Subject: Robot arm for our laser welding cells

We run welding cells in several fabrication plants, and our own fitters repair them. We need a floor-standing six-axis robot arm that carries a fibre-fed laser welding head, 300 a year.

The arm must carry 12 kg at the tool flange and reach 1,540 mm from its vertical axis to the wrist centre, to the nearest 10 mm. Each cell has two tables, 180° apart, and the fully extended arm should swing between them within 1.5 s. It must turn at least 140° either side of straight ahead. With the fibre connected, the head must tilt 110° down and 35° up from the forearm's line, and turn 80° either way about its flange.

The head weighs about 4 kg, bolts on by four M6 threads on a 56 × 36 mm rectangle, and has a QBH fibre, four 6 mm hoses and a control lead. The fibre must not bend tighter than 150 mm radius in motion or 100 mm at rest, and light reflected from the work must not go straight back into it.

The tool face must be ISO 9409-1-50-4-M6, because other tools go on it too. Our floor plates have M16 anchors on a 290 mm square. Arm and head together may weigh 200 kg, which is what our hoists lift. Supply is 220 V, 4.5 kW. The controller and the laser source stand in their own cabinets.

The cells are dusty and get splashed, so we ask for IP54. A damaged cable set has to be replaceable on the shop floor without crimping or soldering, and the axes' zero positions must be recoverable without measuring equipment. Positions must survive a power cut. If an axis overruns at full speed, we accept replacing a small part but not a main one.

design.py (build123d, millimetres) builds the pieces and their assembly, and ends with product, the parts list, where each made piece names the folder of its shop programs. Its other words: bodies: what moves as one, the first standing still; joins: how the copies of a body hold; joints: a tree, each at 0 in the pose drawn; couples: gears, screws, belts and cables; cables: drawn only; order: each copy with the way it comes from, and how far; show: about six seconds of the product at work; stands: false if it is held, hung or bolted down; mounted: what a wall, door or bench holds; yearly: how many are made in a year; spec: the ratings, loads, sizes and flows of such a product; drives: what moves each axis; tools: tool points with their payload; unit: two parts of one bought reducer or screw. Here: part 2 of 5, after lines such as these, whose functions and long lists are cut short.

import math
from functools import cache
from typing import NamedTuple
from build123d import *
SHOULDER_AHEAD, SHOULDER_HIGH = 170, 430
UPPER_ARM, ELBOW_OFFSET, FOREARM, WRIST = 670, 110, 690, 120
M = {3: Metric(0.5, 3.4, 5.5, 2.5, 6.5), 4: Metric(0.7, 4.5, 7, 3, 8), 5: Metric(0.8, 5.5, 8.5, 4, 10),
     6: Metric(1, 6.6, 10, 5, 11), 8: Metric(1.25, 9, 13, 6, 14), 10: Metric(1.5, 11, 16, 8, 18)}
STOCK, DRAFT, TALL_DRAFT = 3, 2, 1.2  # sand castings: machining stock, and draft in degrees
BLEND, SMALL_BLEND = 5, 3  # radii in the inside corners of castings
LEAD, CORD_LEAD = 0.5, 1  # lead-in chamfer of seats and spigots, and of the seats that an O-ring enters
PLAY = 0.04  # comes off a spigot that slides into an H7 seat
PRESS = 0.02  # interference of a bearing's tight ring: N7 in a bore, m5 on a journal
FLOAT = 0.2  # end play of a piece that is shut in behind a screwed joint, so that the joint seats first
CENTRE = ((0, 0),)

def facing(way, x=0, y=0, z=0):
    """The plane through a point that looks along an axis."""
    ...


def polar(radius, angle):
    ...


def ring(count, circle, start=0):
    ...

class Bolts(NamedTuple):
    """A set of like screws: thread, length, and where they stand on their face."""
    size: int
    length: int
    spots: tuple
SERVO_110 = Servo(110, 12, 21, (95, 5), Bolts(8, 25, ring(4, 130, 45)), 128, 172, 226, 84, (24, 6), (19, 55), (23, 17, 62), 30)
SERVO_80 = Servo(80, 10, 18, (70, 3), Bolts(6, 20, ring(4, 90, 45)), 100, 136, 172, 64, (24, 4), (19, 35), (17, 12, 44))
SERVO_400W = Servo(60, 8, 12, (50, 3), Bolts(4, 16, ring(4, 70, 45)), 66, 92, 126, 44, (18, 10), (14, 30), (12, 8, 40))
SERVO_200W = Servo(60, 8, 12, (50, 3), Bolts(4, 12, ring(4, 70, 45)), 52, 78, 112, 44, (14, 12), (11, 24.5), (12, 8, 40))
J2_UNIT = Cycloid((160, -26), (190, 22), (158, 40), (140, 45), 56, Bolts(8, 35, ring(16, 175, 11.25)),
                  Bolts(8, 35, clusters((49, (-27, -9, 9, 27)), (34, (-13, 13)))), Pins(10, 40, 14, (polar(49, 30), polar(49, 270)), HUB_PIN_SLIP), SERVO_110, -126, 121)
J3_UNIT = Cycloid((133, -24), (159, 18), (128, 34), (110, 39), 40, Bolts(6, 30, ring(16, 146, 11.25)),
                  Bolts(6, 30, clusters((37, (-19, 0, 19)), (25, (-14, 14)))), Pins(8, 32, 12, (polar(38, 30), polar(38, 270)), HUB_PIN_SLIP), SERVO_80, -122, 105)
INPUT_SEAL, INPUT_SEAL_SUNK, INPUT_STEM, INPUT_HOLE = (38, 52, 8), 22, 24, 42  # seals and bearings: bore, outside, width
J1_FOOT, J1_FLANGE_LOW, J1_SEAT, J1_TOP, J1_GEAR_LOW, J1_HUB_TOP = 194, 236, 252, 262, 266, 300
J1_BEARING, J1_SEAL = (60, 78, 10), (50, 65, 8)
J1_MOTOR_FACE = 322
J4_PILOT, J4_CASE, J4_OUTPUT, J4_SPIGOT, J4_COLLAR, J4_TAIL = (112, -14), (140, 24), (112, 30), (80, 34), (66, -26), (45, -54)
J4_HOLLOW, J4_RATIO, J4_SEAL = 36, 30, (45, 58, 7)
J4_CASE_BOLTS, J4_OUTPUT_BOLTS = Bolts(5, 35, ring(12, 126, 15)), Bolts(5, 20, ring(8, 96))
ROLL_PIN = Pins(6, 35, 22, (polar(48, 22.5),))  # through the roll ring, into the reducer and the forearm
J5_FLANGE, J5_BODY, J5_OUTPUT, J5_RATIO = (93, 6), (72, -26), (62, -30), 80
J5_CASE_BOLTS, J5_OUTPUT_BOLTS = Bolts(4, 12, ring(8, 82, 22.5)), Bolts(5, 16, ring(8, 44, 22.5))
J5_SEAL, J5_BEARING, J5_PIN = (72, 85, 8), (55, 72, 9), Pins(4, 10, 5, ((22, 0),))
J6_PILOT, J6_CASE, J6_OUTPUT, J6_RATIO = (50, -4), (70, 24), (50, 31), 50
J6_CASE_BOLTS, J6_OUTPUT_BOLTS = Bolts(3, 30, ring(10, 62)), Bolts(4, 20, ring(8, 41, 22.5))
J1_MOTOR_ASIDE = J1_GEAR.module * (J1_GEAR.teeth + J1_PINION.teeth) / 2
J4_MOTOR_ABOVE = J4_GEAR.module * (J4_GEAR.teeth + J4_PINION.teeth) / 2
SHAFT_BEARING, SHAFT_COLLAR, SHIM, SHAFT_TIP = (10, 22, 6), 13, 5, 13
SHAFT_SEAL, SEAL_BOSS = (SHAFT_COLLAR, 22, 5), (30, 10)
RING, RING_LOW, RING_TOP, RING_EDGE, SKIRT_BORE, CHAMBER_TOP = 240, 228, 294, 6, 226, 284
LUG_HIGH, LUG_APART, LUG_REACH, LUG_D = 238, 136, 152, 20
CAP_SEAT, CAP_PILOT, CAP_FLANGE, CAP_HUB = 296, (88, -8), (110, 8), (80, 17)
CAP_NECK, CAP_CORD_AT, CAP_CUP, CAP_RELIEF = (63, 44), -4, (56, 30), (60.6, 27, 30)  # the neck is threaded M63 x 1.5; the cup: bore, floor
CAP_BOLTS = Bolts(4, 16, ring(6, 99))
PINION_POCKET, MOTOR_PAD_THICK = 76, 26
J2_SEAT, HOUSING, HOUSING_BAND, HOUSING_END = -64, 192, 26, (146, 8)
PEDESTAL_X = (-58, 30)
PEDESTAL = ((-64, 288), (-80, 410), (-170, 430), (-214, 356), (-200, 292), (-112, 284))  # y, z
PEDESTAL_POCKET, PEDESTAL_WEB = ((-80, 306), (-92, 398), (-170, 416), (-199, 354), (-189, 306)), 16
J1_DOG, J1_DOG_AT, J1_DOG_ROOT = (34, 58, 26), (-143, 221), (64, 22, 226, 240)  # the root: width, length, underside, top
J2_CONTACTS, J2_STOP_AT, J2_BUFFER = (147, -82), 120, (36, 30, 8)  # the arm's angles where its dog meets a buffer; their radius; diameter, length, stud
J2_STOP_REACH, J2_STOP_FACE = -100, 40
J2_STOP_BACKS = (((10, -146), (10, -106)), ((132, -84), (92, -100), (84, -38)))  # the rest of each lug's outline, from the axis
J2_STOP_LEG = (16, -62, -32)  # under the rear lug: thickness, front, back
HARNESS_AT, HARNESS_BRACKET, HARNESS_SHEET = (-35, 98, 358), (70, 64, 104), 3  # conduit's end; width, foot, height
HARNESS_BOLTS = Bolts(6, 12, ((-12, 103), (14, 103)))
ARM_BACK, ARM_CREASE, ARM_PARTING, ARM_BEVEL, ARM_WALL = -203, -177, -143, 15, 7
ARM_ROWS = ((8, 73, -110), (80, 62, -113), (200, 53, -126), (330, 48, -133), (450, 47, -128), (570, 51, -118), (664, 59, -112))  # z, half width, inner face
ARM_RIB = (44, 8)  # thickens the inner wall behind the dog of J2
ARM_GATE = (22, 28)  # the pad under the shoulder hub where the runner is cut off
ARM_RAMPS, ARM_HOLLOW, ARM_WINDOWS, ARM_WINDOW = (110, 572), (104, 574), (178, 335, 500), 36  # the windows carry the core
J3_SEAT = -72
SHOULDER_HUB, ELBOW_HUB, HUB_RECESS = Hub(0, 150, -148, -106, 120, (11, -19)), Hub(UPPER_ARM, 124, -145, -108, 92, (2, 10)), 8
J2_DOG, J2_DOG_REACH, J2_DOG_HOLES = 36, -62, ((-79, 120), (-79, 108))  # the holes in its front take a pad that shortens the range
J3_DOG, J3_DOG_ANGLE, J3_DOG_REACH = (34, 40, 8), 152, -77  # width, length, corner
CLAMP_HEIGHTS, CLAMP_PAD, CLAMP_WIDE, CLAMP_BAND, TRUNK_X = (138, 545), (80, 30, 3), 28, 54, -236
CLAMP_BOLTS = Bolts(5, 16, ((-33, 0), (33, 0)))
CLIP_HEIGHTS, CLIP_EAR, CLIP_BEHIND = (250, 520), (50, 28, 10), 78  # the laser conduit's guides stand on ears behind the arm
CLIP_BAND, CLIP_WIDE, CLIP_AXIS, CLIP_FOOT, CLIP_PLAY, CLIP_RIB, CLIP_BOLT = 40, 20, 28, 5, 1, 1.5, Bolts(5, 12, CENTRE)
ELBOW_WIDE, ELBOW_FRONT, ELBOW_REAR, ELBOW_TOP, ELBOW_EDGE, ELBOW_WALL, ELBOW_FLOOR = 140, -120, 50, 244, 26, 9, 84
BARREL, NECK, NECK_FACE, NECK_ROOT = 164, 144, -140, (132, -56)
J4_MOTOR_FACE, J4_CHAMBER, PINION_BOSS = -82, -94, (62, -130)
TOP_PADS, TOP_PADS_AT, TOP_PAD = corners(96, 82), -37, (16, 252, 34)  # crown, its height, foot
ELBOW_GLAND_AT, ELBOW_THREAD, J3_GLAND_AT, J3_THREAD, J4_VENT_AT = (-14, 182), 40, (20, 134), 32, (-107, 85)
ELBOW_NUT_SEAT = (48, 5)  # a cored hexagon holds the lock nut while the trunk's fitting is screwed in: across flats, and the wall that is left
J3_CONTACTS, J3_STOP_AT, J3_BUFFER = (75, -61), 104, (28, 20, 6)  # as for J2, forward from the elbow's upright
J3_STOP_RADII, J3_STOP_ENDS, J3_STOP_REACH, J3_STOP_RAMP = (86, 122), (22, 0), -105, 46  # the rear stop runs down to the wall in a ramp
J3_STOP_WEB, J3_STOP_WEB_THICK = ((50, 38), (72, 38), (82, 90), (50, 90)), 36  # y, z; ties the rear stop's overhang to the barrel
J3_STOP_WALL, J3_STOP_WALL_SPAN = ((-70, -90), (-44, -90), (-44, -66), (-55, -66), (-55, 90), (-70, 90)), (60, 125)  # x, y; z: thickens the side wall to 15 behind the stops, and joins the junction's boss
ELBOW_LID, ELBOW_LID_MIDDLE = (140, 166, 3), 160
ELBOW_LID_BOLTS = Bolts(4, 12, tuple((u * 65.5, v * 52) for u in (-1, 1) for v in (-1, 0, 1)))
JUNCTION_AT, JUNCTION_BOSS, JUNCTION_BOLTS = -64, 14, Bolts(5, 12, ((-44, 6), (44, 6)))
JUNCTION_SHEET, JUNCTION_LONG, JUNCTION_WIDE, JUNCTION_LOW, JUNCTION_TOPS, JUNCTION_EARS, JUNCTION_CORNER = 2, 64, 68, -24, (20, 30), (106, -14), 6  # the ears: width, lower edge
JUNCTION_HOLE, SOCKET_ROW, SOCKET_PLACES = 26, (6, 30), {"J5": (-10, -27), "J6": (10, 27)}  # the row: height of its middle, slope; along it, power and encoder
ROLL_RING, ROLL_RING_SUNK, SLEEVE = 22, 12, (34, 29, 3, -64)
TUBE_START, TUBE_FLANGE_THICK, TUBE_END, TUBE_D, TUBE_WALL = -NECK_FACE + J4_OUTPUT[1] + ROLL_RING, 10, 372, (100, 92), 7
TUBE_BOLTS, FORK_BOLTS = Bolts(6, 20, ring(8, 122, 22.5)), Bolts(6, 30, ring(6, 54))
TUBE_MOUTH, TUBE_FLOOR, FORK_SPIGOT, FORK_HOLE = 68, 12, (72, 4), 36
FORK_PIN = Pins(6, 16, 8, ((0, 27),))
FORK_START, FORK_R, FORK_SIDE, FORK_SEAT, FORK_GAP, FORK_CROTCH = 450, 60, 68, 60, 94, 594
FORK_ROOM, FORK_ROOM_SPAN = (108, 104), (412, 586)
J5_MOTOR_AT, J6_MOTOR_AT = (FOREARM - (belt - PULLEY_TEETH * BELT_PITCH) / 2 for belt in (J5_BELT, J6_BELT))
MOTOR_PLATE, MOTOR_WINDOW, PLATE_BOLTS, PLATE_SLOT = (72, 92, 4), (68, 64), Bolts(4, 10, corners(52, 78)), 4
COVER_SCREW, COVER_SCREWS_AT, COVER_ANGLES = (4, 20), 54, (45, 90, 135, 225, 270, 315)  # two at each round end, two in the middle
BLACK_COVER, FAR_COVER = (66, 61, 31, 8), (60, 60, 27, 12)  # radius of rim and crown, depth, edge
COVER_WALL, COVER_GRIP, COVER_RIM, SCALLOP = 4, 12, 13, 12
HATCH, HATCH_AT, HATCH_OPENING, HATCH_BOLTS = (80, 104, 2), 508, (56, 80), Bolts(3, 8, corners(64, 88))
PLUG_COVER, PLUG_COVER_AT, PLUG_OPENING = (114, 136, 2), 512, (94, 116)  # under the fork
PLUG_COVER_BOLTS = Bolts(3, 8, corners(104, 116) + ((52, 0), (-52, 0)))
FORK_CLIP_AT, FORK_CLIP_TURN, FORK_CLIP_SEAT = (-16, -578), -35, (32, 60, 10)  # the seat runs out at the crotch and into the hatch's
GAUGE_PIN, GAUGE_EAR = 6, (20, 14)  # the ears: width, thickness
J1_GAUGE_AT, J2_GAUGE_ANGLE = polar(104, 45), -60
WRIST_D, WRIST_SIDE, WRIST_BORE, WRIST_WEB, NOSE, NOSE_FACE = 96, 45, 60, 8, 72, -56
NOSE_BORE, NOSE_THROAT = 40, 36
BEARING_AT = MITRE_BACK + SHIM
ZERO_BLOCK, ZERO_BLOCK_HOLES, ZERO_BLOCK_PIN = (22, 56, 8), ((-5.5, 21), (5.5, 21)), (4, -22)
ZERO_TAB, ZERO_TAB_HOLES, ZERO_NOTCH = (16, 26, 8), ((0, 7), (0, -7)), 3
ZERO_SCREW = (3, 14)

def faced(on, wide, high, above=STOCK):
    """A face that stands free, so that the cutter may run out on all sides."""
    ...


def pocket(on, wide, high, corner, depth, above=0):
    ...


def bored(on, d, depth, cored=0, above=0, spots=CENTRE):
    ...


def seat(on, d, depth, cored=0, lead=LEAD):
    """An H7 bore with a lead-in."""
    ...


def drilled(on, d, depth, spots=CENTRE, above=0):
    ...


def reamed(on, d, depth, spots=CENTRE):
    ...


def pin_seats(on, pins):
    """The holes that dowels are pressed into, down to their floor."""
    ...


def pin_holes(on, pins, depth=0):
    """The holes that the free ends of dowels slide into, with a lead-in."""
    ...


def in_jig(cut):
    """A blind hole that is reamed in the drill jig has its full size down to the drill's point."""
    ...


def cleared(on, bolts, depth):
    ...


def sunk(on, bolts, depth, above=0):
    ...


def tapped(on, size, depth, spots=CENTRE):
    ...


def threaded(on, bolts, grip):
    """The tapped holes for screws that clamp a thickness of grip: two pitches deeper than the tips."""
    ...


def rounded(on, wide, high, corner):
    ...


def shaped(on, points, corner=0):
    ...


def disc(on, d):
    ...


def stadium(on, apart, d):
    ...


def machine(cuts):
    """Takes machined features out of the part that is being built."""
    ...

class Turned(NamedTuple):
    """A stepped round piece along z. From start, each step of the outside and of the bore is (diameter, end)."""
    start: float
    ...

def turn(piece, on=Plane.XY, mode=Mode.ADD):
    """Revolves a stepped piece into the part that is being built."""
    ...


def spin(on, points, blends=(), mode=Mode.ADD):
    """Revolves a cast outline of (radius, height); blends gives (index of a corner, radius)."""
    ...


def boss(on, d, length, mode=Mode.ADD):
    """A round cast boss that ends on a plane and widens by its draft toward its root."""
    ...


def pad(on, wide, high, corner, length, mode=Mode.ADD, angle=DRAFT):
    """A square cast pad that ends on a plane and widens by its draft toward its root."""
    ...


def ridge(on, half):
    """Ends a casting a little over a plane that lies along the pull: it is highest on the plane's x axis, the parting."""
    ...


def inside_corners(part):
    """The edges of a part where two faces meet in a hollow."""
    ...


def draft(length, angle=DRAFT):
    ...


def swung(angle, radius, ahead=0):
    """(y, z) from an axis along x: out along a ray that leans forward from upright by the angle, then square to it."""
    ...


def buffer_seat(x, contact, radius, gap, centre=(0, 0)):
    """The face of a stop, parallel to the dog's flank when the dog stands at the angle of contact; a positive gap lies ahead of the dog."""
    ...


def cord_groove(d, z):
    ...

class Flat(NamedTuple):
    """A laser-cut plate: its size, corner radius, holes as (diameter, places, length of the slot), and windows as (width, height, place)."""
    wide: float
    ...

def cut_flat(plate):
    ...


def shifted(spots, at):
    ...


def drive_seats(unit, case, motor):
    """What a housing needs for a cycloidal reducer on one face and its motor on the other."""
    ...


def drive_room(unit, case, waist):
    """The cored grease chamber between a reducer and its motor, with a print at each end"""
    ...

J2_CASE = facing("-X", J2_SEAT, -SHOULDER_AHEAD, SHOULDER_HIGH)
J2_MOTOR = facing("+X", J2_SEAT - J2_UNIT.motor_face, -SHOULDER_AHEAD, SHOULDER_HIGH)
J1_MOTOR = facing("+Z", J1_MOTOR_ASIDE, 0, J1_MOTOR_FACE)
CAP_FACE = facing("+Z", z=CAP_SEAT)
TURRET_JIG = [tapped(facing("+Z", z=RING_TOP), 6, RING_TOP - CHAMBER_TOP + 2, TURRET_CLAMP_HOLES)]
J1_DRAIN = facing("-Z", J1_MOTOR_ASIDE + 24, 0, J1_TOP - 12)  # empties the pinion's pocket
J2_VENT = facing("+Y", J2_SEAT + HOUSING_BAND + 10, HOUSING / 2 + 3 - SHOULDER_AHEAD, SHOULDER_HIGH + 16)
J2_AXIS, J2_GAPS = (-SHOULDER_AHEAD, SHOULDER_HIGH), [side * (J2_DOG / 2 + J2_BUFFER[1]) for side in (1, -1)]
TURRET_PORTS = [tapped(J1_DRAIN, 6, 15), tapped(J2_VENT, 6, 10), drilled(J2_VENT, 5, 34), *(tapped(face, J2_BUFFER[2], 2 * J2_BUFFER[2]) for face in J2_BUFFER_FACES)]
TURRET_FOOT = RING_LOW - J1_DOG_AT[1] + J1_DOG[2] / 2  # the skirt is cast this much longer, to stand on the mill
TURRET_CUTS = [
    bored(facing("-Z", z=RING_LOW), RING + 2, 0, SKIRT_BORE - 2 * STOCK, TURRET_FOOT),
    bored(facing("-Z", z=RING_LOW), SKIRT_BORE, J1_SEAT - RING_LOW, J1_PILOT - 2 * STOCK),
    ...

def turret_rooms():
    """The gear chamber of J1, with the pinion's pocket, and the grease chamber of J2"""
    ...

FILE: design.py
@cache
def turret_outside():
    radius, frame, motor_x, foot = RING / 2, SERVO_110.frame + 2, J2_MOTOR.origin.X, RING_LOW - TURRET_FOOT
    with BuildPart() as turret:
        spin(Plane.XY, [(0, foot), (radius - draft(LUG_HIGH - foot), foot), (radius, LUG_HIGH), (radius - draft(RING_TOP - LUG_HIGH), RING_TOP), (0, RING_TOP)], [(3, RING_EDGE)])
        boss(CAP_FACE.offset(STOCK), CAP_FLANGE[0] + 2, 8)
        # The J1 motor stands on a square pad over the pinion's pocket.
        boss(facing("-Z", J1_MOTOR_ASIDE, 0, J1_DRAIN.origin.Z), PINION_POCKET + 16, J1_MOTOR_FACE - J1_TOP)
        extrude(rounded(J1_MOTOR.offset(STOCK), frame, frame, 9), -MOTOR_PAD_THICK - STOCK - 4)
        # The dog of the J1 stop hangs on a rib under the pedestal, which has a pocket on the motor's side.
        wide, long, high = J1_DOG
        extrude(rounded(facing("+Z", 0, *J1_DOG_AT), wide, long, 5), high / 2, both=True)
        extrude(shaped(facing("+X"), [(-radius + 6, RING_LOW), (J1_DOG_AT[0] - 14, RING_LOW), (J1_DOG_AT[0] - 14, RING_TOP), (-radius + 6, RING_TOP)]), 6, both=True)
        extrude(shaped(facing("+X", PEDESTAL_X[0]), PEDESTAL, 8), PEDESTAL_X[1] - PEDESTAL_X[0])
        extrude(shaped(facing("+X", PEDESTAL_X[0] + PEDESTAL_WEB), PEDESTAL_POCKET, 8), PEDESTAL_X[1] - PEDESTAL_X[0], mode=Mode.SUBTRACT)
        fillet(inside_corners(turret), SMALL_BLEND)
        wide, long, low, top = J1_DOG_ROOT
        extrude(rounded(facing("+Z", 0, J1_DOG_AT[0] + (J1_DOG[1] - long) / 2 + 6, low), wide, long + 12, 5), top - low)
        # Four lugs take the fork-lift brackets; a web joins each pair.
        for side in (-1, 1):
            for y in (-LUG_APART / 2, LUG_APART / 2):
                boss(facing("+X" if side > 0 else "-X", side * LUG_REACH, y, LUG_HIGH), LUG_D, LUG_REACH - 70)
            web = [(side * 90, -LUG_APART / 2), (side * (LUG_REACH - 8), -LUG_APART / 2), (side * (radius + 6), -24), (side * (radius + 6), 24), (side * (LUG_REACH - 8), LUG_APART / 2), (side * 90, LUG_APART / 2)]
            extrude(shaped(facing("+Z", z=LUG_HIGH), web), 4, both=True)
            cheek = [(-LUG_REACH + 10, side * (LUG_APART / 2 + 4)), (-36, side * (radius - 6)), (36, side * (radius - 6)), (LUG_REACH - 10, side * (LUG_APART / 2 + 4))]
            extrude(shaped(facing("+Z", z=LUG_HIGH), cheek), 6, both=True)
        # The shoulder housing, with the pad of the J2 motor, the gauge pin's ear and the two stops; the rear one has a leg on the roof.
        end = J2_SEAT - HOUSING_END[1]
        spin(J2_CASE, [(0, end), (HOUSING_END[0] / 2, end), (HOUSING / 2, -HOUSING_BAND - 12), (HOUSING / 2, STOCK), (0, STOCK)], [(1, 10), (2, 40)])
        extrude(rounded(J2_MOTOR.offset(STOCK), frame, frame, 10), -16)
        extrude(rounded(J2_MOTOR, frame - 10, frame - 10, 20), HOUSING_END[1] - motor_x - 12)
        for u, v in SERVO_110.bolts.spots:
            boss(J2_MOTOR.shift_origin(J2_MOTOR.from_local_coords((u, v, 0))).offset(-6), 19, motor_x - HOUSING_END[1] + 6)
        boss(J2_VENT, 16, 14)
        ear = [swung(J2_GAUGE_ANGLE, radius_, side * GAUGE_EAR[0] / 2) for radius_, side in ((HOUSING / 2 - 8, 1), (J2_STOP_AT + 10, 1), (J2_STOP_AT + 10, -1), (HOUSING / 2 - 8, -1))]
        extrude(shaped(facing("+X", PEDESTAL_X[0], *J2_AXIS), ear, 6), GAUGE_EAR[1])
        for contact, gap, back in zip(J2_CONTACTS, J2_GAPS, J2_STOP_BACKS):
            face = [swung(contact, J2_STOP_AT + side * (J2_STOP_FACE / 2 + 3), gap) for side in (-1, 1)]
            extrude(shaped(facing("+X", J2_STOP_REACH, *J2_AXIS), [*face, *back], 3), PEDESTAL_X[0] + 1 - J2_STOP_REACH)
        thick, front, rear = J2_STOP_LEG
        extrude(rounded(facing("+Z", J2_STOP_REACH + 1 + thick / 2, (front + rear) / 2, RING_TOP - 8), thick, rear - front, 3), SHOULDER_HIGH - RING_TOP - 64)
        extrude(disc(J2_CASE.offset(STOCK), HOUSING + 4), J2_SEAT - J2_STOP_REACH, mode=Mode.SUBTRACT)
    return turret.part


def make_turret():
    with BuildPart() as turret:
        add(turret_outside())
        add(turret_rooms(), mode=Mode.SUBTRACT)
        machine(TURRET_CUTS + TURRET_JIG + TURRET_PORTS)
    return turret.part


CAP_BEARING_TOP = CAP_PILOT[1] + 1 + J1_BEARING[2]
TURRET_CAP = Turned(CAP_PILOT[1], ((CAP_PILOT[0] - PLAY, 0), CAP_FLANGE, CAP_HUB, CAP_NECK),
                    ((J1_BEARING[1] - PRESS, CAP_BEARING_TOP), (J1_BEARING[1] - 8, CAP_BEARING_TOP + 1.5), (J1_SEAL[1], CAP_HUB[1] - 3), (J1_SEAL[0] + 2, CAP_CUP[1]), (CAP_CUP[0], CAP_NECK[1])))
CAP_CUTS = [cleared(facing("+Z", z=CAP_FLANGE[1]), CAP_BOLTS, CAP_FLANGE[1])]


def make_turret_cap():
    """Holds the centre gear's upper bearing, the seal on the cable tube and the liner; its neck is the body of the leads' gland"""
    root, low, high = CAP_RELIEF
    with BuildPart() as cap:
        turn(TURRET_CAP)
        turn(Turned(low, ((CAP_NECK[0] + 2, high),), ((root, high),), 0), mode=Mode.SUBTRACT)
        cord_groove(CAP_PILOT[0], CAP_CORD_AT)
        machine(CAP_CUTS)
    return cap.part


HARNESS_GLAND, HARNESS_CORNER = 50, 24
HARNESS_SPOTS = tuple((x - HARNESS_AT[0], y - HARNESS_AT[1]) for x, y in HARNESS_BOLTS.spots)


def make_harness_bracket():
    """An angle on the turret's roof that holds the end of the conduit."""
    wide, foot, high = HARNESS_BRACKET
    with BuildPart() as bracket:
        with BuildSketch(facing("-Y")) as section:
            RectangleRounded(2 * foot, 2 * high, 2 * HARNESS_SHEET, align=Align.MIN)
            with Locations((HARNESS_SHEET, HARNESS_SHEET)):
                RectangleRounded(2 * foot, 2 * high, HARNESS_SHEET, align=Align.MIN, mode=Mode.SUBTRACT)
            Rectangle(foot, high, align=Align.MIN, mode=Mode.INTERSECT)
        extrude(amount=wide / 2, both=True)
        fillet(bracket.edges().filter_by(Axis.X).group_by(Axis.Z)[-1], HARNESS_CORNER)
        fillet(bracket.edges().filter_by(Axis.Z).group_by(Axis.X)[-1], HARNESS_CORNER)
        machine([drilled(facing("-X", z=HARNESS_AT[2] - RING_TOP), HARNESS_GLAND + 0.5, HARNESS_SHEET),
                 drilled(facing("+Z", z=HARNESS_SHEET), M[HARNESS_BOLTS.size].clear, HARNESS_SHEET, HARNESS_SPOTS)])
    return bracket.part


# ================================================================ upper arm
def hub_sunk(unit):
    """The face under the heads of a hub's screws lies this far below the floor of its recess."""
    return unit.arm_bolts.size + 1


def hub_cuts(hub, unit, case_x):
    outer, inner = facing("-X", hub.outer, 0, hub.z), facing("+X", hub.inner, 0, hub.z)
    floor, carrier = outer.offset(-HUB_RECESS), case_x - unit.carrier[1]
    pins = unit.arm_pins._replace(spots=tuple((-u, v) for u, v in unit.arm_pins.spots))
    return [bored(inner, hub.d + 6, 0, above=STOCK + 1), seat(inner, unit.carrier[0], hub.inner - carrier),
            bored(outer, hub.recess, HUB_RECESS), sunk(floor, unit.arm_bolts, hub_sunk(unit)),
            cleared(floor, unit.arm_bolts, hub.inner - hub.outer - HUB_RECESS + 1), pin_holes(facing("+X", carrier, 0, hub.z), pins, carrier - hub.outer - HUB_RECESS + 1),
            tapped(floor, 8, 10, (hub.plug,)), drilled(floor, 5, hub.inner - hub.outer - HUB_RECESS + 1, (hub.plug,))]


def inner_face(z):
    """How far out the arm's inner face lies at a height between two rows."""
    (z0, _, x0), (z1, _, x1) = next((a, b) for a, b in zip(ARM_ROWS, ARM_ROWS[1:]) if a[0] <= z <= b[0])
    return x0 + (x1 - x0) * (z - z0) / (z1 - z0)


CLAMP_FACES = [facing("-X", ARM_BACK - CLAMP_PAD[2], 0, z) for z in CLAMP_HEIGHTS]
WINDOW_FACES = [facing("+X", round(inner_face(z)) + 4, 0, z) for z in ARM_WINDOWS]
CLIP_FACES = [facing("-X", ARM_PARTING - CLIP_EAR[2] / 2, CLIP_BEHIND, z) for z in CLIP_HEIGHTS]
J3_DOG_AT = shifted([swung(J3_DOG_ANGLE, J3_STOP_AT)], (0, UPPER_ARM))[0]
DOG_ENDS = facing("+X", J2_DOG_REACH, 0, J2_STOP_AT), Plane((J3_DOG_REACH, *J3_DOG_AT), (0, *swung(J3_DOG_ANGLE, 0, 1)), (1, 0, 0))
ARM_CUTS = [*hub_cuts(SHOULDER_HUB, J2_UNIT, J2_SEAT), *hub_cuts(ELBOW_HUB, J3_UNIT, J3_SEAT),
            *(tapped(face, CLAMP_BOLTS.size, CLAMP_PAD[2] + ARM_WALL + 8, CLAMP_BOLTS.spots) for face in CLAMP_FACES),
            *(cut for face in WINDOW_FACES for cut in (bored(face, ARM_WINDOW + 16, 0, ARM_WINDOW - 2 * STOCK, STOCK), bored(face, ARM_WINDOW, 16, ARM_WINDOW - 2 * STOCK))),
            *(tapped(face, CLIP_BOLT.size, CLIP_EAR[2] + 2) for face in CLIP_FACES), *(in_jig(reamed(end, GAUGE_PIN, 8)) for end in DOG_ENDS),
            tapped(facing("-Y", y=-J2_DOG / 2), 5, 8, J2_DOG_HOLES)]


def arm_section(z, half, inner, wall=0):
    """Widest at the mould's parting, with a broad bevel toward the back."""
    half, inner, back = half - wall, inner - wall, ARM_BACK + wall
    side = [(inner, half - draft(inner - ARM_PARTING)), (ARM_PARTING, half), (ARM_CREASE + wall / 4, half - draft(ARM_PARTING - ARM_CREASE)), (back, half - ARM_BEVEL + wall / 2)]
    if wall:
        del side[1]  # the core has no parting
    with BuildSketch(Plane.XY.offset(z)) as section:
        Polygon(*side, *((x, -y) for x, y in side[::-1]), align=None)
        fillet(section.vertices().filter_by(lambda corner: abs(corner.X - ARM_PARTING) > 0.1), 4)
    return section.sketch


@cache
def arm_room():
    """The core of the beam, on three prints"""
    with BuildPart() as room:
        loft([arm_section(*row, ARM_WALL) for row in ARM_ROWS])
        low, high = ARM_HOLLOW
        extrude(shaped(facing("-Y"), [(-90, low - 40), (ARM_PARTING + 1, low - 14), (ARM_BACK - 5, low + 34), (ARM_BACK - 5, high - 30), (ARM_PARTING + 1, high + 16), (-90, high + 36)]), 90, both=True, mode=Mode.INTERSECT)
        pad(facing("-X", round(inner_face(J2_STOP_AT)) - ARM_WALL - ARM_RIB[1], 0, J2_STOP_AT), 140, ARM_RIB[0], 3, 30, Mode.SUBTRACT)
        for face in WINDOW_FACES:
            boss(face.offset(22), ARM_WINDOW - 2 * STOCK - 2, 42)
    return room.part

@cache
def arm_outside():
    with BuildPart() as arm:
        loft([arm_section(*row) for row in ARM_ROWS])
        # The back runs down to each hub in a ramp, which is scooped out round the hub's face.
        for hub, ramp in zip((SHOULDER_HUB, ELBOW_HUB), ARM_RAMPS):
            past, toe = (hub.z + math.copysign(18, side * (hub.z - ramp)) for side in (1, -1))
            extrude(shaped(facing("-Y"), [(hub.outer - 1, past), (hub.outer - 1, toe), (ARM_BACK - 1, ramp), (ARM_BACK - 1, past)]), 90, both=True, mode=Mode.SUBTRACT)
            boss(facing("+X", hub.outer + 1, 0, hub.z), hub.recess + 18, 60, Mode.SUBTRACT)
            top, low = hub.inner + STOCK - ARM_PARTING, hub.outer - ARM_PARTING
            spin(facing("+X", ARM_PARTING, 0, hub.z), [(0, low), (hub.d / 2 + draft(low), low), (hub.d / 2, 0), (hub.d / 2 - draft(top), top), (0, top)], [(3, 2)])
        for face in CLAMP_FACES:
            pad(face, *CLAMP_PAD[:2], 4, 22)
        pad(facing("+X", ARM_PARTING + ARM_GATE[1], 0, 5 - SHOULDER_HUB.d / 2), ARM_GATE[0], 12, 2, ARM_GATE[1], angle=TALL_DRAFT)
        for face in WINDOW_FACES:
            boss(face.offset(STOCK), ARM_WINDOW + 12, 14)
        fillet(inside_corners(arm).filter_by_position(Axis.Z, *ARM_RAMPS), SMALL_BLEND)
        for face in CLIP_FACES:
            for way, side in (("-X", -1), ("+X", 1)):
                pad(facing(way, ARM_PARTING + side * CLIP_EAR[2] / 2, CLIP_BEHIND + CLIP_EAR[1] / 2 - CLIP_EAR[0] / 2, face.origin.Z), *CLIP_EAR[:2], 8, CLIP_EAR[2] / 2)
        # Each dog is its full width where the buffers meet it.
        pad(DOG_ENDS[0], J2_DOG - 0.8, J2_DOG, 3, 60, angle=TALL_DRAFT)
        pad(DOG_ENDS[1], J3_DOG[0] - 0.6, *J3_DOG[1:], 45, angle=TALL_DRAFT)
        boss(facing("-X", J3_DOG_REACH - 57, J3_DOG_AT[0] + 3, J3_DOG_AT[1]), J3_DOG[0] - 6, 16)
    return arm.part


def make_upper_arm():
    with BuildPart() as arm:
        add(arm_outside())
        add(arm_room(), mode=Mode.SUBTRACT)
        machine(ARM_CUTS)
    return arm.part


# ================================================================ elbow
J3_CASE, J3_MOTOR = facing("-X", J3_SEAT), facing("+X", J3_SEAT - J3_UNIT.motor_face)
J4_CASE_FACE = facing("-Y", 0, NECK_FACE, ELBOW_OFFSET)
J4_MOTOR = facing("+Y", 0, J4_MOTOR_FACE, ELBOW_OFFSET + J4_MOTOR_ABOVE)
ELBOW_BACK = facing("+Y", 0, ELBOW_REAR, ELBOW_LID_MIDDLE)
ELBOW_GLAND, J3_GLAND = facing("-X", J3_SEAT, *ELBOW_GLAND_AT), facing("+X", ELBOW_WIDE / 2, *J3_GLAND_AT)
J4_PLUG = facing("-Y", 0, PINION_BOSS[1] - 3, J4_MOTOR.origin.Z + 12)
J3_VENT = facing("+X", J3_MOTOR.origin.X - 7, 0, -SERVO_80.frame / 2 - 18)
J4_VENT = facing("-X", -NECK / 2 - 2, *J4_VENT_AT)
J4_ZERO = Plane((-NECK / 2 - 2, NECK_FACE + 7 - ZERO_BLOCK_HOLES[0][1], ELBOW_OFFSET), (0, 0, 1), (-1, 0, 0))
J3_GAPS = [side * (J3_DOG[0] / 2 + J3_BUFFER[1]) for side in (-1, 1)]
J3_BUFFER_FACES = [buffer_seat(J3_DOG_REACH - J3_BUFFER[0] / 2, contact, J3_STOP_AT, gap) for contact, gap in zip(J3_CONTACTS, J3_GAPS)]
JUNCTION_SEAT = facing("+Y", 0, JUNCTION_AT, ELBOW_OFFSET)
J3_GAUGE = facing("-X", J3_SEAT, *swung(J3_DOG_ANGLE, J3_STOP_AT))
ELBOW_JIG = drilled(J3_MOTOR, SERVO_80.bolts.size - M[SERVO_80.bolts.size].pitch, INPUT_SEAL_SUNK + 8, SERVO_80.bolts.spots)  # these run through, to hold it on the mill
ELBOW_CUTS = [
    bored(J3_CASE, BARREL + 4, 0, J3_UNIT.body[0] - 2 * STOCK, STOCK),
    pocket(J3_MOTOR, SERVO_80.frame + 14, SERVO_80.frame + 14, 12, 0, STOCK),
    *drive_seats(J3_UNIT, J3_CASE, J3_MOTOR), ELBOW_JIG,
    bored(J3_VENT, 16, 0, above=2), tapped(J3_VENT, 6, 10), drilled(J3_VENT, 5, 26),
    bored(J4_CASE_FACE, NECK + 12, 0, J4_PILOT[0] - 2 * STOCK, STOCK),
    seat(J4_CASE_FACE, J4_PILOT[0], J4_CHAMBER - NECK_FACE, J4_SEAL[0] - 4, CORD_LEAD),
    seat(facing("-Y", 0, J4_CHAMBER, ELBOW_OFFSET), J4_SEAL[1], J4_SEAL[2], J4_SEAL[0] - 4),
    bored(facing("-Y", 0, J4_CHAMBER + J4_SEAL[2], ELBOW_OFFSET), J4_SEAL[0] + 2, 6, J4_SEAL[0] - 4),
    threaded(J4_CASE_FACE, J4_CASE_BOLTS, J4_CASE[1]),
    pocket(ELBOW_BACK.shift_origin((ELBOW_EDGE / 2 - 1, ELBOW_REAR, ELBOW_LID_MIDDLE + 1)), ELBOW_WIDE + ELBOW_EDGE, ELBOW_LID[1] + 4, ELBOW_EDGE, 0, 36)._replace(cored=ELBOW_WIDE - 40),
    threaded(ELBOW_BACK, ELBOW_LID_BOLTS, ELBOW_LID[2]),
    pocket(J4_MOTOR, SERVO_400W.frame + 8, SERVO_400W.frame + 8, 8, 0, STOCK),
    seat(J4_MOTOR, SERVO_400W.pilot[0], 38),
    threaded(J4_MOTOR, SERVO_400W.bolts, SERVO_400W.flange),
    bored(ELBOW_GLAND, 58, 0, above=STOCK), bored(ELBOW_GLAND, ELBOW_THREAD + 0.5, 15),
    bored(J3_GLAND, J3_THREAD + 16, 0, above=STOCK), tapped(J3_GLAND, J3_THREAD, 15),
    threaded(JUNCTION_SEAT, JUNCTION_BOLTS, JUNCTION_SHEET),
    tapped(facing("+Z", 0, TOP_PADS_AT, TOP_PAD[1]), 6, 8, TOP_PADS),
    tapped(J4_PLUG, 8, 16), tapped(J4_VENT, 6, 10), drilled(J4_VENT, 5, 27),
    reamed(J3_GAUGE, GAUGE_PIN, GAUGE_EAR[1] + 1),
    tapped(J4_ZERO, ZERO_SCREW[0], 7, ZERO_BLOCK_HOLES),
    *(tapped(face, J3_BUFFER[2], 2 * J3_BUFFER[2]) for face in J3_BUFFER_FACES),
]


@cache
def elbow_rooms():
    """The motor room with the J4 gear chamber, and the grease chamber of J3"""
    high, chamber, hole = ELBOW_TOP - ELBOW_WALL - ELBOW_FLOOR, J4_PILOT[0] / 2 - STOCK, J4_SEAL[0] / 2 - 2
    with BuildPart() as room:
        extrude(rounded(facing("+Y", 0, J4_MOTOR_FACE - 1, ELBOW_FLOOR + high / 2), ELBOW_WIDE - 2 * ELBOW_WALL, high, ELBOW_EDGE - 6), ELBOW_REAR - J4_MOTOR_FACE + 30)
        extrude(rounded(J4_MOTOR.offset(STOCK), SERVO_400W.frame + 4, SERVO_400W.frame + 4, 6), -8, mode=Mode.SUBTRACT)
        sump = [(J4_MOTOR_FACE - 1, ELBOW_FLOOR + 30), (J4_MOTOR_FACE - 1, 61), (-58, 61), (-14, ELBOW_FLOOR + 2), (-14, ELBOW_FLOOR + 30)]
        extrude(shaped(facing("+X"), sump, 5), ELBOW_WIDE / 2 - ELBOW_WALL - 2, both=True)
        low, top = J3_STOP_WALL_SPAN
        extrude(shaped(facing("+Z", z=low), J3_STOP_WALL, SMALL_BLEND), top - low, mode=Mode.SUBTRACT)
        for u, v in JUNCTION_BOLTS.spots:
            boss(JUNCTION_SEAT.shift_origin(JUNCTION_SEAT.from_local_coords((u, v, 0))), JUNCTION_BOSS, JUNCTION_AT - J4_MOTOR_FACE + 2, Mode.SUBTRACT)
        across, wall = ELBOW_NUT_SEAT
        extrude(shaped(ELBOW_GLAND.offset(-wall), ring(6, across / math.cos(math.radians(30))), SMALL_BLEND), -ELBOW_WALL)
        floor = NECK_FACE - J4_CHAMBER + STOCK
        spin(J4_CASE_FACE, [(0, floor - 20), (hole, floor - 20), (hole, floor), (chamber, floor), (chamber, 28), (0, 28)], [(3, 3)])
    with BuildPart() as grease:
        drive_room(J3_UNIT, J3_CASE, (144, 140))
    return room.part, grease.part


@cache
def elbow_outside():
    half, barrel = ELBOW_WIDE / 2, BARREL / 2
    with BuildPart() as elbow:
        with BuildSketch(facing("+X")):
            Polygon((ELBOW_FRONT, ELBOW_TOP), (ELBOW_FRONT, ELBOW_OFFSET - 34), (ELBOW_FRONT + 34, 50), (ELBOW_REAR + STOCK, 50), (ELBOW_REAR + STOCK, ELBOW_TOP), align=None)
        extrude(amount=half, both=True)
        fillet(elbow.edges().filter_by(Axis.Y).group_by(Axis.Z)[-1], ELBOW_EDGE)
        fillet([edge for edge in elbow.faces().sort_by(Axis.Y)[0].edges() if edge.center().Z > ELBOW_OFFSET], 16)
        waist, end = barrel + draft(STOCK - J3_SEAT, TALL_DRAFT), J3_UNIT.motor_face + 6
        spin(J3_CASE, [(0, end), (barrel - 2, end), (waist, J3_SEAT), (barrel, STOCK), (0, STOCK)], [(1, 12)])
        pad(J3_MOTOR.offset(STOCK), SERVO_80.frame + 6, SERVO_80.frame + 6, 8, 12)
        # The neck runs on behind the gear chamber's floor, and tapers into the barrel.
        long, root = J4_CHAMBER - NECK_FACE, NECK_ROOT[1] - NECK_FACE
        spin(J4_CASE_FACE, [(0, -root), (NECK_ROOT[0] / 2, -root), (NECK / 2 + draft(long + STOCK), -long), (NECK / 2, STOCK), (0, STOCK)], [(3, 2)])
        boss(facing("-Y", 0, PINION_BOSS[1], J4_MOTOR.origin.Z + 3), PINION_BOSS[0], 14)
        boss(ELBOW_GLAND.offset(STOCK), 54, 8)
        boss(J3_GLAND.offset(STOCK), J3_THREAD + 9, 8)
        fillet(inside_corners(elbow), SMALL_BLEND)
        boss(J4_PLUG, 24, 6)
        boss(J4_VENT, 16, 12)
        crown, high, foot = TOP_PAD
        for x, y in TOP_PADS:
            spin(facing("+Z", x, y + TOP_PADS_AT, high), [(0, -17), (foot / 2, -17), (crown / 2, 0), (0, 0)], [(2, 1.5)])
        pad(Plane(J4_ZERO.from_local_coords((0, ZERO_BLOCK_HOLES[0][1] + 2, 0)), J4_ZERO.x_dir, J4_ZERO.z_dir), ZERO_BLOCK[0] + 2, 16, 3, 8)
        # Two stops stand out from the side wall, each with a face that lies square to the dog's way; the gauge pin's ear is under the barrel.
        inner, outer = J3_STOP_RADII
        with BuildPart():
            for contact, gap, end in zip(J3_CONTACTS, J3_GAPS, J3_STOP_ENDS):
                wedge = [swung(contact, inner / 2, gap), swung(contact, 2 * outer, gap), swung(end, 2 * outer), swung(end, inner / 2)]
                for x, to, bore in ((J3_STOP_REACH, 8 - half, inner), (J3_SEAT + 1, 14 - half, barrel - 6)):
                    with BuildSketch(facing("+X", x)):
                        Circle(outer)
                        Circle(bore, mode=Mode.SUBTRACT)
                        add(shaped(Plane.XY, wedge), mode=Mode.INTERSECT)
                    extrude(amount=to - x)
            ramp = [(J3_STOP_REACH - 1, J3_STOP_RAMP), (J3_STOP_REACH - 1, -2), (-half - 1, -2)]
            extrude(shaped(Plane.XY, ramp), outer + 2, mode=Mode.SUBTRACT)
        extrude(shaped(facing("+X", J3_SEAT + 1), J3_STOP_WEB), J3_STOP_WEB_THICK)
        ear = Plane((J3_SEAT, *swung(J3_DOG_ANGLE, J3_STOP_AT - 8)), (0, *swung(J3_DOG_ANGLE, 0, 1)), (-1, 0, 0))
        pad(ear, GAUGE_EAR[0], 36, 8, GAUGE_EAR[1])
    return elbow.part


def make_elbow_housing():
    with BuildPart() as elbow:
        add(elbow_outside())
        add(elbow_rooms(), mode=Mode.SUBTRACT)
        machine(ELBOW_CUTS)
    return elbow.part


REAR_LID = Flat(*ELBOW_LID, ELBOW_EDGE - 1, ((M[ELBOW_LID_BOLTS.size].clear, ELBOW_LID_BOLTS.spots, 0),))


def make_elbow_lid():
    return cut_flat(REAR_LID)


SOCKET_SPOTS = {axis: shifted([polar(along, -SOCKET_ROW[1]) for along in pair], (0, SOCKET_ROW[0])) for axis, pair in SOCKET_PLACES.items()}
JUNCTION_HOLES = (((JUNCTION_HOLE, CENTRE), (M[JUNCTION_BOLTS.size].clear, JUNCTION_BOLTS.spots)),
                  tuple((size + 0.3, tuple(pair[kind] for pair in SOCKET_SPOTS.values())) for kind, size in enumerate(SERVO_200W.sockets[:2])))  # front wall, rear wall


def make_junction_bracket():
    """A channel that stands on its web. The front wall grips the wrist's leads, and the rear one holds their sockets toward the elbow's lid"""
    (front, rear), (ears, ears_low), sheet = JUNCTION_TOPS, JUNCTION_EARS, JUNCTION_SHEET
    with BuildPart() as bracket:
        with BuildSketch(facing("+X")):
            with Locations((0, JUNCTION_LOW)):
                RectangleRounded(JUNCTION_LONG, 2 * JUNCTION_LONG, 2 * sheet, align=Align.MIN)
                Rectangle(JUNCTION_LONG, rear - JUNCTION_LOW, align=Align.MIN, mode=Mode.INTERSECT)
            with Locations((sheet, JUNCTION_LOW + sheet)):
                RectangleRounded(JUNCTION_LONG - 2 * sheet, 2 * JUNCTION_LONG, sheet, align=Align.MIN, mode=Mode.SUBTRACT)
            with Locations((0, front)):
                Rectangle(sheet, rear - front, align=Align.MIN, mode=Mode.SUBTRACT)
        extrude(amount=JUNCTION_WIDE / 2, both=True)
        fillet(bracket.edges().filter_by(Axis.Y).group_by(Axis.Z)[-1], JUNCTION_CORNER)
        extrude(rounded(facing("+Y", z=(front + ears_low) / 2), ears, front - ears_low, JUNCTION_CORNER), sheet)
        machine([drilled(facing("+Y", y=y), d, sheet, spots) for y, holes in zip((sheet, JUNCTION_LONG), JUNCTION_HOLES) for d, spots in holes])
    return bracket.part


# ================================================================ forearm
RING_BLANK = Turned(0, ((J4_CASE[0], ROLL_RING),), ((J4_SPIGOT[0], ROLL_RING),), 1)
RING_FACE = facing("+Z", z=ROLL_RING)
RING_CUTS = [sunk(RING_FACE, J4_OUTPUT_BOLTS, ROLL_RING_SUNK), cleared(RING_FACE, J4_OUTPUT_BOLTS, ROLL_RING + 1), threaded(RING_FACE, TUBE_BOLTS, TUBE_FLANGE_THICK),
             reamed(RING_FACE, ROLL_PIN.d, ROLL_RING + 1, ROLL_PIN.spots),
             in_jig(reamed(facing("-X", -J4_CASE[0] / 2, 0, NECK_FACE - J4_ZERO.origin.Y - ZERO_BLOCK_PIN[1] - J4_OUTPUT[1]), ZERO_BLOCK_PIN[0], 8))]
ROLL_PIN_OUT = (ROLL_PIN.length - ROLL_PIN.pressed) / 2


def make_roll_ring():
    """Its one bore centres the reducer's output, the sleeve and the forearm."""
    with BuildPart() as roll_ring:
        turn(RING_BLANK)
        machine(RING_CUTS)
    return roll_ring.part


CABLE_SLEEVE = Turned(SLEEVE[3], ((SLEEVE[0], J4_SPIGOT[1]), (J4_SPIGOT[0] - 0.2, J4_SPIGOT[1] + SLEEVE[2])), ((SLEEVE[1], J4_SPIGOT[1] + SLEEVE[2]),))


def make_cable_sleeve():
    """Keeps the wrist's leads off the fast input shaft of J4"""
    with BuildPart() as sleeve:
        turn(CABLE_SLEEVE)
    return sleeve.part


TUBE_LONG = TUBE_END - TUBE_START
TUBE_SPIGOT = J4_OUTPUT[1] + ROLL_RING - CABLE_SLEEVE.end - FLOAT
TUBE_FINISHED = Turned(-TUBE_SPIGOT, ((J4_SPIGOT[0] - PLAY, 0), (J4_CASE[0], TUBE_FLANGE_THICK), (TUBE_D[0] + 8, TUBE_LONG), (FORK_SPIGOT[0] - PLAY, TUBE_LONG + FORK_SPIGOT[1])),
                       ((TUBE_MOUTH, TUBE_LONG - TUBE_FLOOR), (FORK_HOLE, TUBE_LONG + FORK_SPIGOT[1])))
TUBE_CUTS = [cleared(facing("+Z", z=TUBE_FLANGE_THICK), TUBE_BOLTS, TUBE_FLANGE_THICK + 1), cleared(facing("+Z", z=TUBE_FINISHED.end), FORK_BOLTS, TUBE_FLOOR + FORK_SPIGOT[1] + 1),
             in_jig(pin_holes(facing("-Z"), ROLL_PIN._replace(spots=tuple((u, -v) for u, v in ROLL_PIN.spots)), ROLL_PIN_OUT + 1)),
             in_jig(pin_holes(facing("+Z", z=TUBE_FINISHED.end), FORK_PIN))]


@cache
def tube_room():
    low, high, floor = TUBE_FINISHED.start - 25, TUBE_FINISHED.end + 25, TUBE_LONG - TUBE_FLOOR - STOCK
    mouth, hole, (rear, front) = TUBE_MOUTH / 2 - STOCK, FORK_HOLE / 2 - STOCK, (d / 2 - TUBE_WALL for d in TUBE_D)
    with BuildPart() as room:
        spin(Plane.XY, [(0, low), (mouth, low), (mouth, 4), (rear, 26), (front, floor), (hole, floor), (hole, high), (0, high)], [(3, 10), (4, 4)])
    return room.part


@cache
def tube_outside():
    low, high, flange = TUBE_FINISHED.start - STOCK, TUBE_FINISHED.end + STOCK, J4_CASE[0] / 2 + STOCK
    spigot, top = J4_SPIGOT[0] / 2 + STOCK, TUBE_FLANGE_THICK + STOCK
    with BuildPart() as tube:
        spin(Plane.XY, [(0, low), (spigot, low), (spigot + 0.6, -STOCK), (flange + 0.6, -STOCK), (flange, top), (TUBE_D[0] / 2, top), (TUBE_D[1] / 2, high), (0, high)], [(2, 2), (5, 4)])
    return tube.part


def make_forearm_tube():
    with BuildPart() as tube:
        add(tube_outside())
        add(tube_room(), mode=Mode.SUBTRACT)
        turn(TUBE_FINISHED, mode=Mode.INTERSECT)
        machine(TUBE_CUTS)
    return tube.part


FORK_REAR = facing("+Y", y=-TUBE_END)
FORK_MIDDLE = (FORK_START + FOREARM) / 2
HATCH_FACE = facing("+Z", 0, -HATCH_AT, FORK_R - HATCH[2] + 1)
PLUG_COVER_FACE = facing("-Z", 0, -PLUG_COVER_AT, PLUG_COVER[2] - FORK_R - 1)
FORK_CLIP = facing("+Z", *FORK_CLIP_AT, FORK_R - 1)
CHEEK_ZERO = facing("+Z", FORK_GAP / 2 + 9, -FOREARM, FORK_R + 3)
SIDES = {"+X": (1, J5_MOTOR_AT), "-X": (-1, J6_MOTOR_AT)}


def cover_screw(angle):
    """Along and across a cover from its middle."""
    u, v = polar(COVER_SCREWS_AT, angle)
    return u + round(math.cos(math.radians(angle))) * (FOREARM - FORK_START) / 2, v


COVER_BOLTS = Bolts(*COVER_SCREW, tuple(cover_screw(angle) for angle in COVER_ANGLES))


def cheek_cuts(way):
    side, motor_at = SIDES[way]
    face, axis = facing(way, side * FORK_SIDE, -FORK_MIDDLE), facing(way, side * FORK_SEAT, -FOREARM)
    motor, deep = facing(way, side * FORK_SEAT, -motor_at), FORK_SIDE - FORK_SEAT
    return [faced(face, FOREARM - FORK_START + 2 * FORK_R + 8, 2 * FORK_R + 8),
            bored(axis.offset(deep), J5_FLANGE[0] + 3, deep, J5_BODY[0] - 2 * STOCK), seat(axis, J5_BODY[0], FORK_SEAT - FORK_GAP / 2 + 1, J5_BODY[0] - 2 * STOCK),
            threaded(axis, J5_CASE_BOLTS, J5_FLANGE[1]),
            pocket(motor.offset(deep), MOTOR_PLATE[0] + 8, MOTOR_PLATE[1] + 4, 8, deep), pocket(motor, *MOTOR_WINDOW, 5, FORK_SEAT - FORK_ROOM[0] / 2 + 1),
            tapped(motor, PLATE_BOLTS.size, 8, PLATE_BOLTS.spots),
            tapped(face, COVER_SCREW[0], COVER_SCREW[1] - COVER_GRIP + 2, COVER_BOLTS.spots)]


FORK_CUTS = [*cheek_cuts("+X"), *cheek_cuts("-X"),
             faced(FORK_REAR, TUBE_D[1] + 6, TUBE_D[1] + 6, STOCK + 2), seat(FORK_REAR, FORK_SPIGOT[0], FORK_SPIGOT[1] + 1, FORK_HOLE),
             threaded(FORK_REAR.offset(-FORK_SPIGOT[1] - 1), FORK_BOLTS, TUBE_FLOOR + FORK_SPIGOT[1] + 1), pin_seats(FORK_REAR.offset(-FORK_SPIGOT[1] - 1), FORK_PIN),
             pocket(PLUG_COVER_FACE, PLUG_COVER[0] + 1, PLUG_COVER[1] + 1, 12.5, 0, 5), pocket(PLUG_COVER_FACE, *PLUG_OPENING, 10, 20),
             tapped(PLUG_COVER_FACE, PLUG_COVER_BOLTS.size, 9, PLUG_COVER_BOLTS.spots),
             pocket(FORK_CLIP, *FORK_CLIP_SEAT, 0, STOCK), threaded(FORK_CLIP, CLIP_BOLT, CLIP_FOOT),
             pocket(HATCH_FACE, HATCH[0] + 1, HATCH[1] + 1, 12.5, 0, 5), pocket(HATCH_FACE, *HATCH_OPENING, 10, 9),
             tapped(HATCH_FACE, HATCH_BOLTS.size, 9, HATCH_BOLTS.spots),
             pocket(CHEEK_ZERO, ZERO_TAB[0] + 12, ZERO_TAB[1] + 12, 6, 0, STOCK), tapped(CHEEK_ZERO, ZERO_SCREW[0], 7, ZERO_TAB_HOLES)]


@cache
def fork_rooms():
    """The motor room on its three prints, and the gap between the cheeks with the two bores."""
    rear, front = FORK_ROOM_SPAN
    with BuildPart() as room:
        with BuildSketch(facing("+X", 0, -(rear + front) / 2)) as side:
            Rectangle(front - rear, FORK_ROOM[1])
            fillet(side.vertices().group_by(Axis.X)[-1], 44)
            fillet(side.vertices().group_by(Axis.X)[0], 5)
        extrude(amount=FORK_ROOM[0] / 2, both=True)
        fillet([edge for face in room.faces().filter_by(Axis.X) for edge in face.edges()], 3)
        extrude(disc(FORK_REAR.offset(25), FORK_HOLE), TUBE_END - rear - 45)
        for way, (sign, motor_at) in SIDES.items():
            pad(facing(way, sign * (FORK_SIDE + 25), -motor_at), MOTOR_WINDOW[0] - 10, MOTOR_WINDOW[1] - 10, 8, 45)
    with BuildPart() as gap:
        extrude(rounded(facing("+Z", 0, -FORK_CROTCH - 100), FORK_GAP, 200, 12), FORK_R + 20, both=True)
        extrude(disc(facing("+X", 0, -FOREARM), J5_BODY[0] - 2 * STOCK), FORK_SIDE + 25, both=True)
    return room.part, gap.part


@cache
def fork_outside():
    side, apart = FORK_SIDE + STOCK, FOREARM - FORK_START
    with BuildPart() as fork:
        sections = [stadium(facing("+X", x, -FORK_MIDDLE), apart, 2 * (FORK_R + draft(side - abs(x)) * 0.6)) for x in (-side, 0, side)]
        loft(sections, ruled=True)
        neck = TUBE_D[1] / 2
        spin(FORK_REAR, [(0, -66), (FORK_R - 2, -66), (neck + 3, -22), (neck, STOCK + 3), (0, STOCK + 3)], [(2, 80)])
        ridge(Plane(FORK_REAR.offset(STOCK).origin, (0, 0, 1), FORK_REAR.z_dir), neck)
        pad(facing("+X", CHEEK_ZERO.origin.X + ZERO_TAB[0] / 2, -FOREARM, CHEEK_ZERO.origin.Z - 4), ZERO_TAB[1] + 2, 12, 3, ZERO_TAB[0] + 4)
        fillet(inside_corners(fork), SMALL_BLEND)
    return fork.part


def make_fork():
    with BuildPart() as fork:
        add(fork_outside())
        add(fork_rooms(), mode=Mode.SUBTRACT)
        machine(FORK_CUTS)
    return fork.part


def cover_cuts(cover):
    rim = facing("+Z", z=COVER_RIM)
    return [faced(facing("-Z"), FOREARM - FORK_START + 2 * cover[0] + 8, 2 * cover[0] + 8), sunk(rim, COVER_BOLTS, COVER_RIM - COVER_GRIP), cleared(rim, COVER_BOLTS, COVER_RIM + 1)]


def scallops(z, more, deep):
    """Takes a niche round each screw out of the part that is being built, from a height upward; it opens toward the cover's edge."""
    for angle, spot in zip(COVER_ANGLES, COVER_BOLTS.spots):
        on = Plane((*shifted([polar(10, angle)], spot)[0], z), (*polar(1, angle), 0), (0, 0, -1))
        pad(on, 20 + SCALLOP + 2 * more, SCALLOP + 2 * more, SCALLOP / 2 + more - 0.5, deep, Mode.SUBTRACT)


@cache
def cover_room(cover):
    *_, deep, edge = cover
    with BuildPart() as room:
        extrude(stadium(facing("+Z", z=-2 * STOCK), FOREARM - FORK_START, 2 * (FORK_R - COVER_WALL)), deep + 2 * STOCK - COVER_WALL, taper=DRAFT)
        fillet(room.edges().group_by(Axis.Z)[-1], edge - COVER_WALL)
        scallops(-3 * STOCK, COVER_WALL - 0.5, deep + 3 * STOCK)
    return room.part


@cache
def cover_outside(cover):
    rim, crown, deep, edge = cover
    with BuildPart() as shell:
        extrude(stadium(facing("+Z", z=-STOCK), FOREARM - FORK_START, 2 * crown), deep + STOCK, taper=DRAFT)
        fillet(shell.edges().group_by(Axis.Z)[-1], edge)
        if rim > crown:
            extrude(stadium(facing("+Z", z=-STOCK), FOREARM - FORK_START, 2 * rim), COVER_RIM - 0.5 + STOCK, taper=DRAFT)
            fillet(shell.edges().filter_by_position(Axis.Z, COVER_RIM - 1, COVER_RIM).filter_by(lambda line: line.distance_to((0, 0, COVER_RIM)) > crown + 1), 2)
        scallops(COVER_RIM, 0, deep)
    return shell.part


def belt_cover(cover):
    with BuildPart() as shell:
        add(cover_outside(cover))
        add(cover_room(cover), mode=Mode.SUBTRACT)
        machine(cover_cuts(cover))
    return shell.part


def make_black_cover():
    return belt_cover(BLACK_COVER)

def make_far_cover():
    """Over the J5 belt"""
    return belt_cover(FAR_COVER)


HATCH_PLATE = Flat(*HATCH, 12, ((M[HATCH_BOLTS.size].clear, HATCH_BOLTS.spots, 0),))
PLUG_PLATE = Flat(*PLUG_COVER, 12, ((M[PLUG_COVER_BOLTS.size].clear, PLUG_COVER_BOLTS.spots, 0),))
PLATE_BLANK = Flat(*MOTOR_PLATE, 6, ((SERVO_200W.pilot[0] + 0.4, CENTRE, 0), (M[PLATE_BOLTS.size].clear, PLATE_BOLTS.spots, PLATE_SLOT)))
PLATE_CUTS = [tapped(facing("+Z", z=MOTOR_PLATE[2]), SERVO_200W.bolts.size, MOTOR_PLATE[2] + 2, SERVO_200W.bolts.spots)]


def make_hatch():
    return cut_flat(HATCH_PLATE)


def make_plug_cover():
    """The four plugs of the wrist's motors stand in the opening behind it"""
    return cut_flat(PLUG_PLATE)


def make_motor_plate():
    """It slides in its slots to tighten the belt"""
    with BuildPart() as plate:
        add(cut_flat(PLATE_BLANK))
        machine(PLATE_CUTS)
    return plate.part


# ================================================================ wrist
J5_FACE = FORK_SEAT + J5_OUTPUT[1]
WRIST_FAR, WRIST_NEAR, WRIST_NOSE = facing("+X", WRIST_SIDE), facing("-X", -WRIST_SIDE), facing("-Z", z=NOSE_FACE)
WRIST_ZERO, NOSE_ZERO = facing("-Y", J5_FACE, -WRIST_D / 2 - 2), facing("-Y", 0, -NOSE / 2 - 3, NOSE_FACE + 8 - ZERO_BLOCK_HOLES[0][1])
WRIST_PLUG, WRIST_VENT = facing("+Y", -6, WRIST_D / 2 + 1), facing("+Y", -27, WRIST_D / 2 + 1)
WRIST_CUTS = [
    faced(WRIST_FAR, WRIST_D + 6, WRIST_D + 6, STOCK + 3), faced(WRIST_NEAR, WRIST_D + 6, WRIST_D + 6, STOCK + 3), faced(WRIST_NOSE, NOSE + 6, NOSE + 14, STOCK + 2),
    seat(WRIST_FAR, J5_SEAL[1], J5_SEAL[2]), bored(WRIST_FAR.offset(-J5_SEAL[2]), J5_BODY[0] + 2, WRIST_SIDE - J5_SEAL[2] - J5_FACE - 3),
    seat(facing("+X", J5_FACE + 3), J5_OUTPUT[0], 3), cleared(facing("+X", J5_FACE), J5_OUTPUT_BOLTS, WRIST_WEB + 1), pin_seats(facing("+X", J5_FACE), J5_PIN),
    seat(WRIST_NEAR, J5_BEARING[1], J5_BEARING[2] + LEAD, WRIST_BORE - 2 * STOCK), bored(WRIST_NEAR.offset(-J5_BEARING[2] - LEAD), J5_BEARING[1] - 7, 2, WRIST_BORE - 2 * STOCK),
    bored(WRIST_NEAR, WRIST_BORE, WRIST_SIDE + J5_FACE - WRIST_WEB),
    seat(WRIST_NOSE, J6_PILOT[0], -J6_PILOT[1], NOSE_THROAT - 2 * STOCK), seat(WRIST_NOSE.offset(J6_PILOT[1]), NOSE_BORE, J6_PILOT[1] - NOSE_FACE - BEARING_AT),
    bored(facing("-Z", z=-BEARING_AT), NOSE_THROAT, 12), threaded(WRIST_NOSE, J6_CASE_BOLTS, J6_CASE[1]),
    tapped(WRIST_ZERO, ZERO_SCREW[0], 7, ZERO_TAB_HOLES), tapped(NOSE_ZERO, ZERO_SCREW[0], 7, ZERO_BLOCK_HOLES), tapped(WRIST_PLUG, 8, 22),
    tapped(WRIST_VENT, 6, 10), drilled(WRIST_VENT, 5, 22),
]


@cache
def wrist_room():
    with BuildPart() as room:
        boss(facing("+X", J5_FACE - WRIST_WEB - STOCK), WRIST_BORE - 2 * STOCK - 6, WRIST_SIDE + J5_FACE + 30)
        extrude(disc(WRIST_NOSE.offset(25), NOSE_THROAT - 2 * STOCK), NOSE_FACE - 25)
    return room.part


@cache
def wrist_outside():
    side = WRIST_SIDE + STOCK
    with BuildPart() as wrist:
        extrude(disc(facing("+X"), WRIST_D), side + 3, both=True)
        spin(WRIST_NOSE, [(0, NOSE_FACE), (NOSE / 2 - draft(NOSE_FACE), NOSE_FACE), (NOSE / 2, STOCK + 3), (0, STOCK + 3)])
        fillet(inside_corners(wrist), SMALL_BLEND)
        for sign in (-1, 1):
            ridge(Plane((sign * side, 0, 0), (0, 0, 1), (sign, 0, 0)), WRIST_D / 2)
        ridge(WRIST_NOSE.offset(STOCK), NOSE / 2)
        pad(WRIST_ZERO, ZERO_TAB[0] + 2, ZERO_TAB[1] + 2, 3, 8)
        pad(facing("-Y", 0, NOSE_ZERO.origin.Y, NOSE_FACE + 13), ZERO_BLOCK[0] + 2, 24, 3, 10)
        boss(WRIST_PLUG, 18, 6)
        boss(WRIST_VENT, 14, 6)
    return wrist.part


def make_wrist_body():
    with BuildPart() as wrist:
        add(wrist_outside())
        add(wrist_room(), mode=Mode.SUBTRACT)
        machine(WRIST_CUTS)
    return wrist.part


TRUNNION_NOSE = BEARING_AT - FORK_SEAT  # lengths run outward from its seat in the cheek
OUTER_BEARING_AT, CIRCLIP = -3, (23, 1)
JOURNAL_TOP = WRIST_SIDE - FORK_SEAT
TRUNNION = Turned(TRUNNION_NOSE - 4, ((40, JOURNAL_TOP - J5_BEARING[2] - 1), (J5_BEARING[0] + PRESS, JOURNAL_TOP), (J5_BEARING[0] + 5, JOURNAL_TOP + LEAD), (J5_BODY[0] - PLAY, 0), J5_FLANGE, SEAL_BOSS),
                  ((SHAFT_BEARING[1], OUTER_BEARING_AT + SHAFT_BEARING[2]), (SHAFT_BEARING[1] - 5, SEAL_BOSS[1] - SHAFT_SEAL[2]), (SHAFT_SEAL[1], SEAL_BOSS[1])))
CIRCLIP_GROOVE = (CIRCLIP[0], TRUNNION_NOSE - CIRCLIP[1] - 0.1, TRUNNION_NOSE)  # DIN 472
TRUNNION_CUTS = [cleared(facing("+Z", z=J5_FLANGE[1]), J5_CASE_BOLTS, J5_FLANGE[1] + 1)]


def make_trunnion():
    """Fixed in the near cheek. It carries the wrist's floating bearing and the bevel shaft with its seal, and comes out with them"""
    with BuildPart() as trunnion:
        turn(TRUNNION)
        d, low, high = CIRCLIP_GROOVE
        extrude(disc(Plane.XY.offset(low), d), high - low, mode=Mode.SUBTRACT)
        machine(TRUNNION_CUTS)
    return trunnion.part


SPACER_LONG = OUTER_BEARING_AT - TRUNNION_NOSE - SHAFT_BEARING[2]
BEARING_SPACER = Turned(0, ((SHAFT_BEARING[1] - 0.2, SPACER_LONG),), ((SHAFT_BEARING[1] - 5, SPACER_LONG),), 0.3)
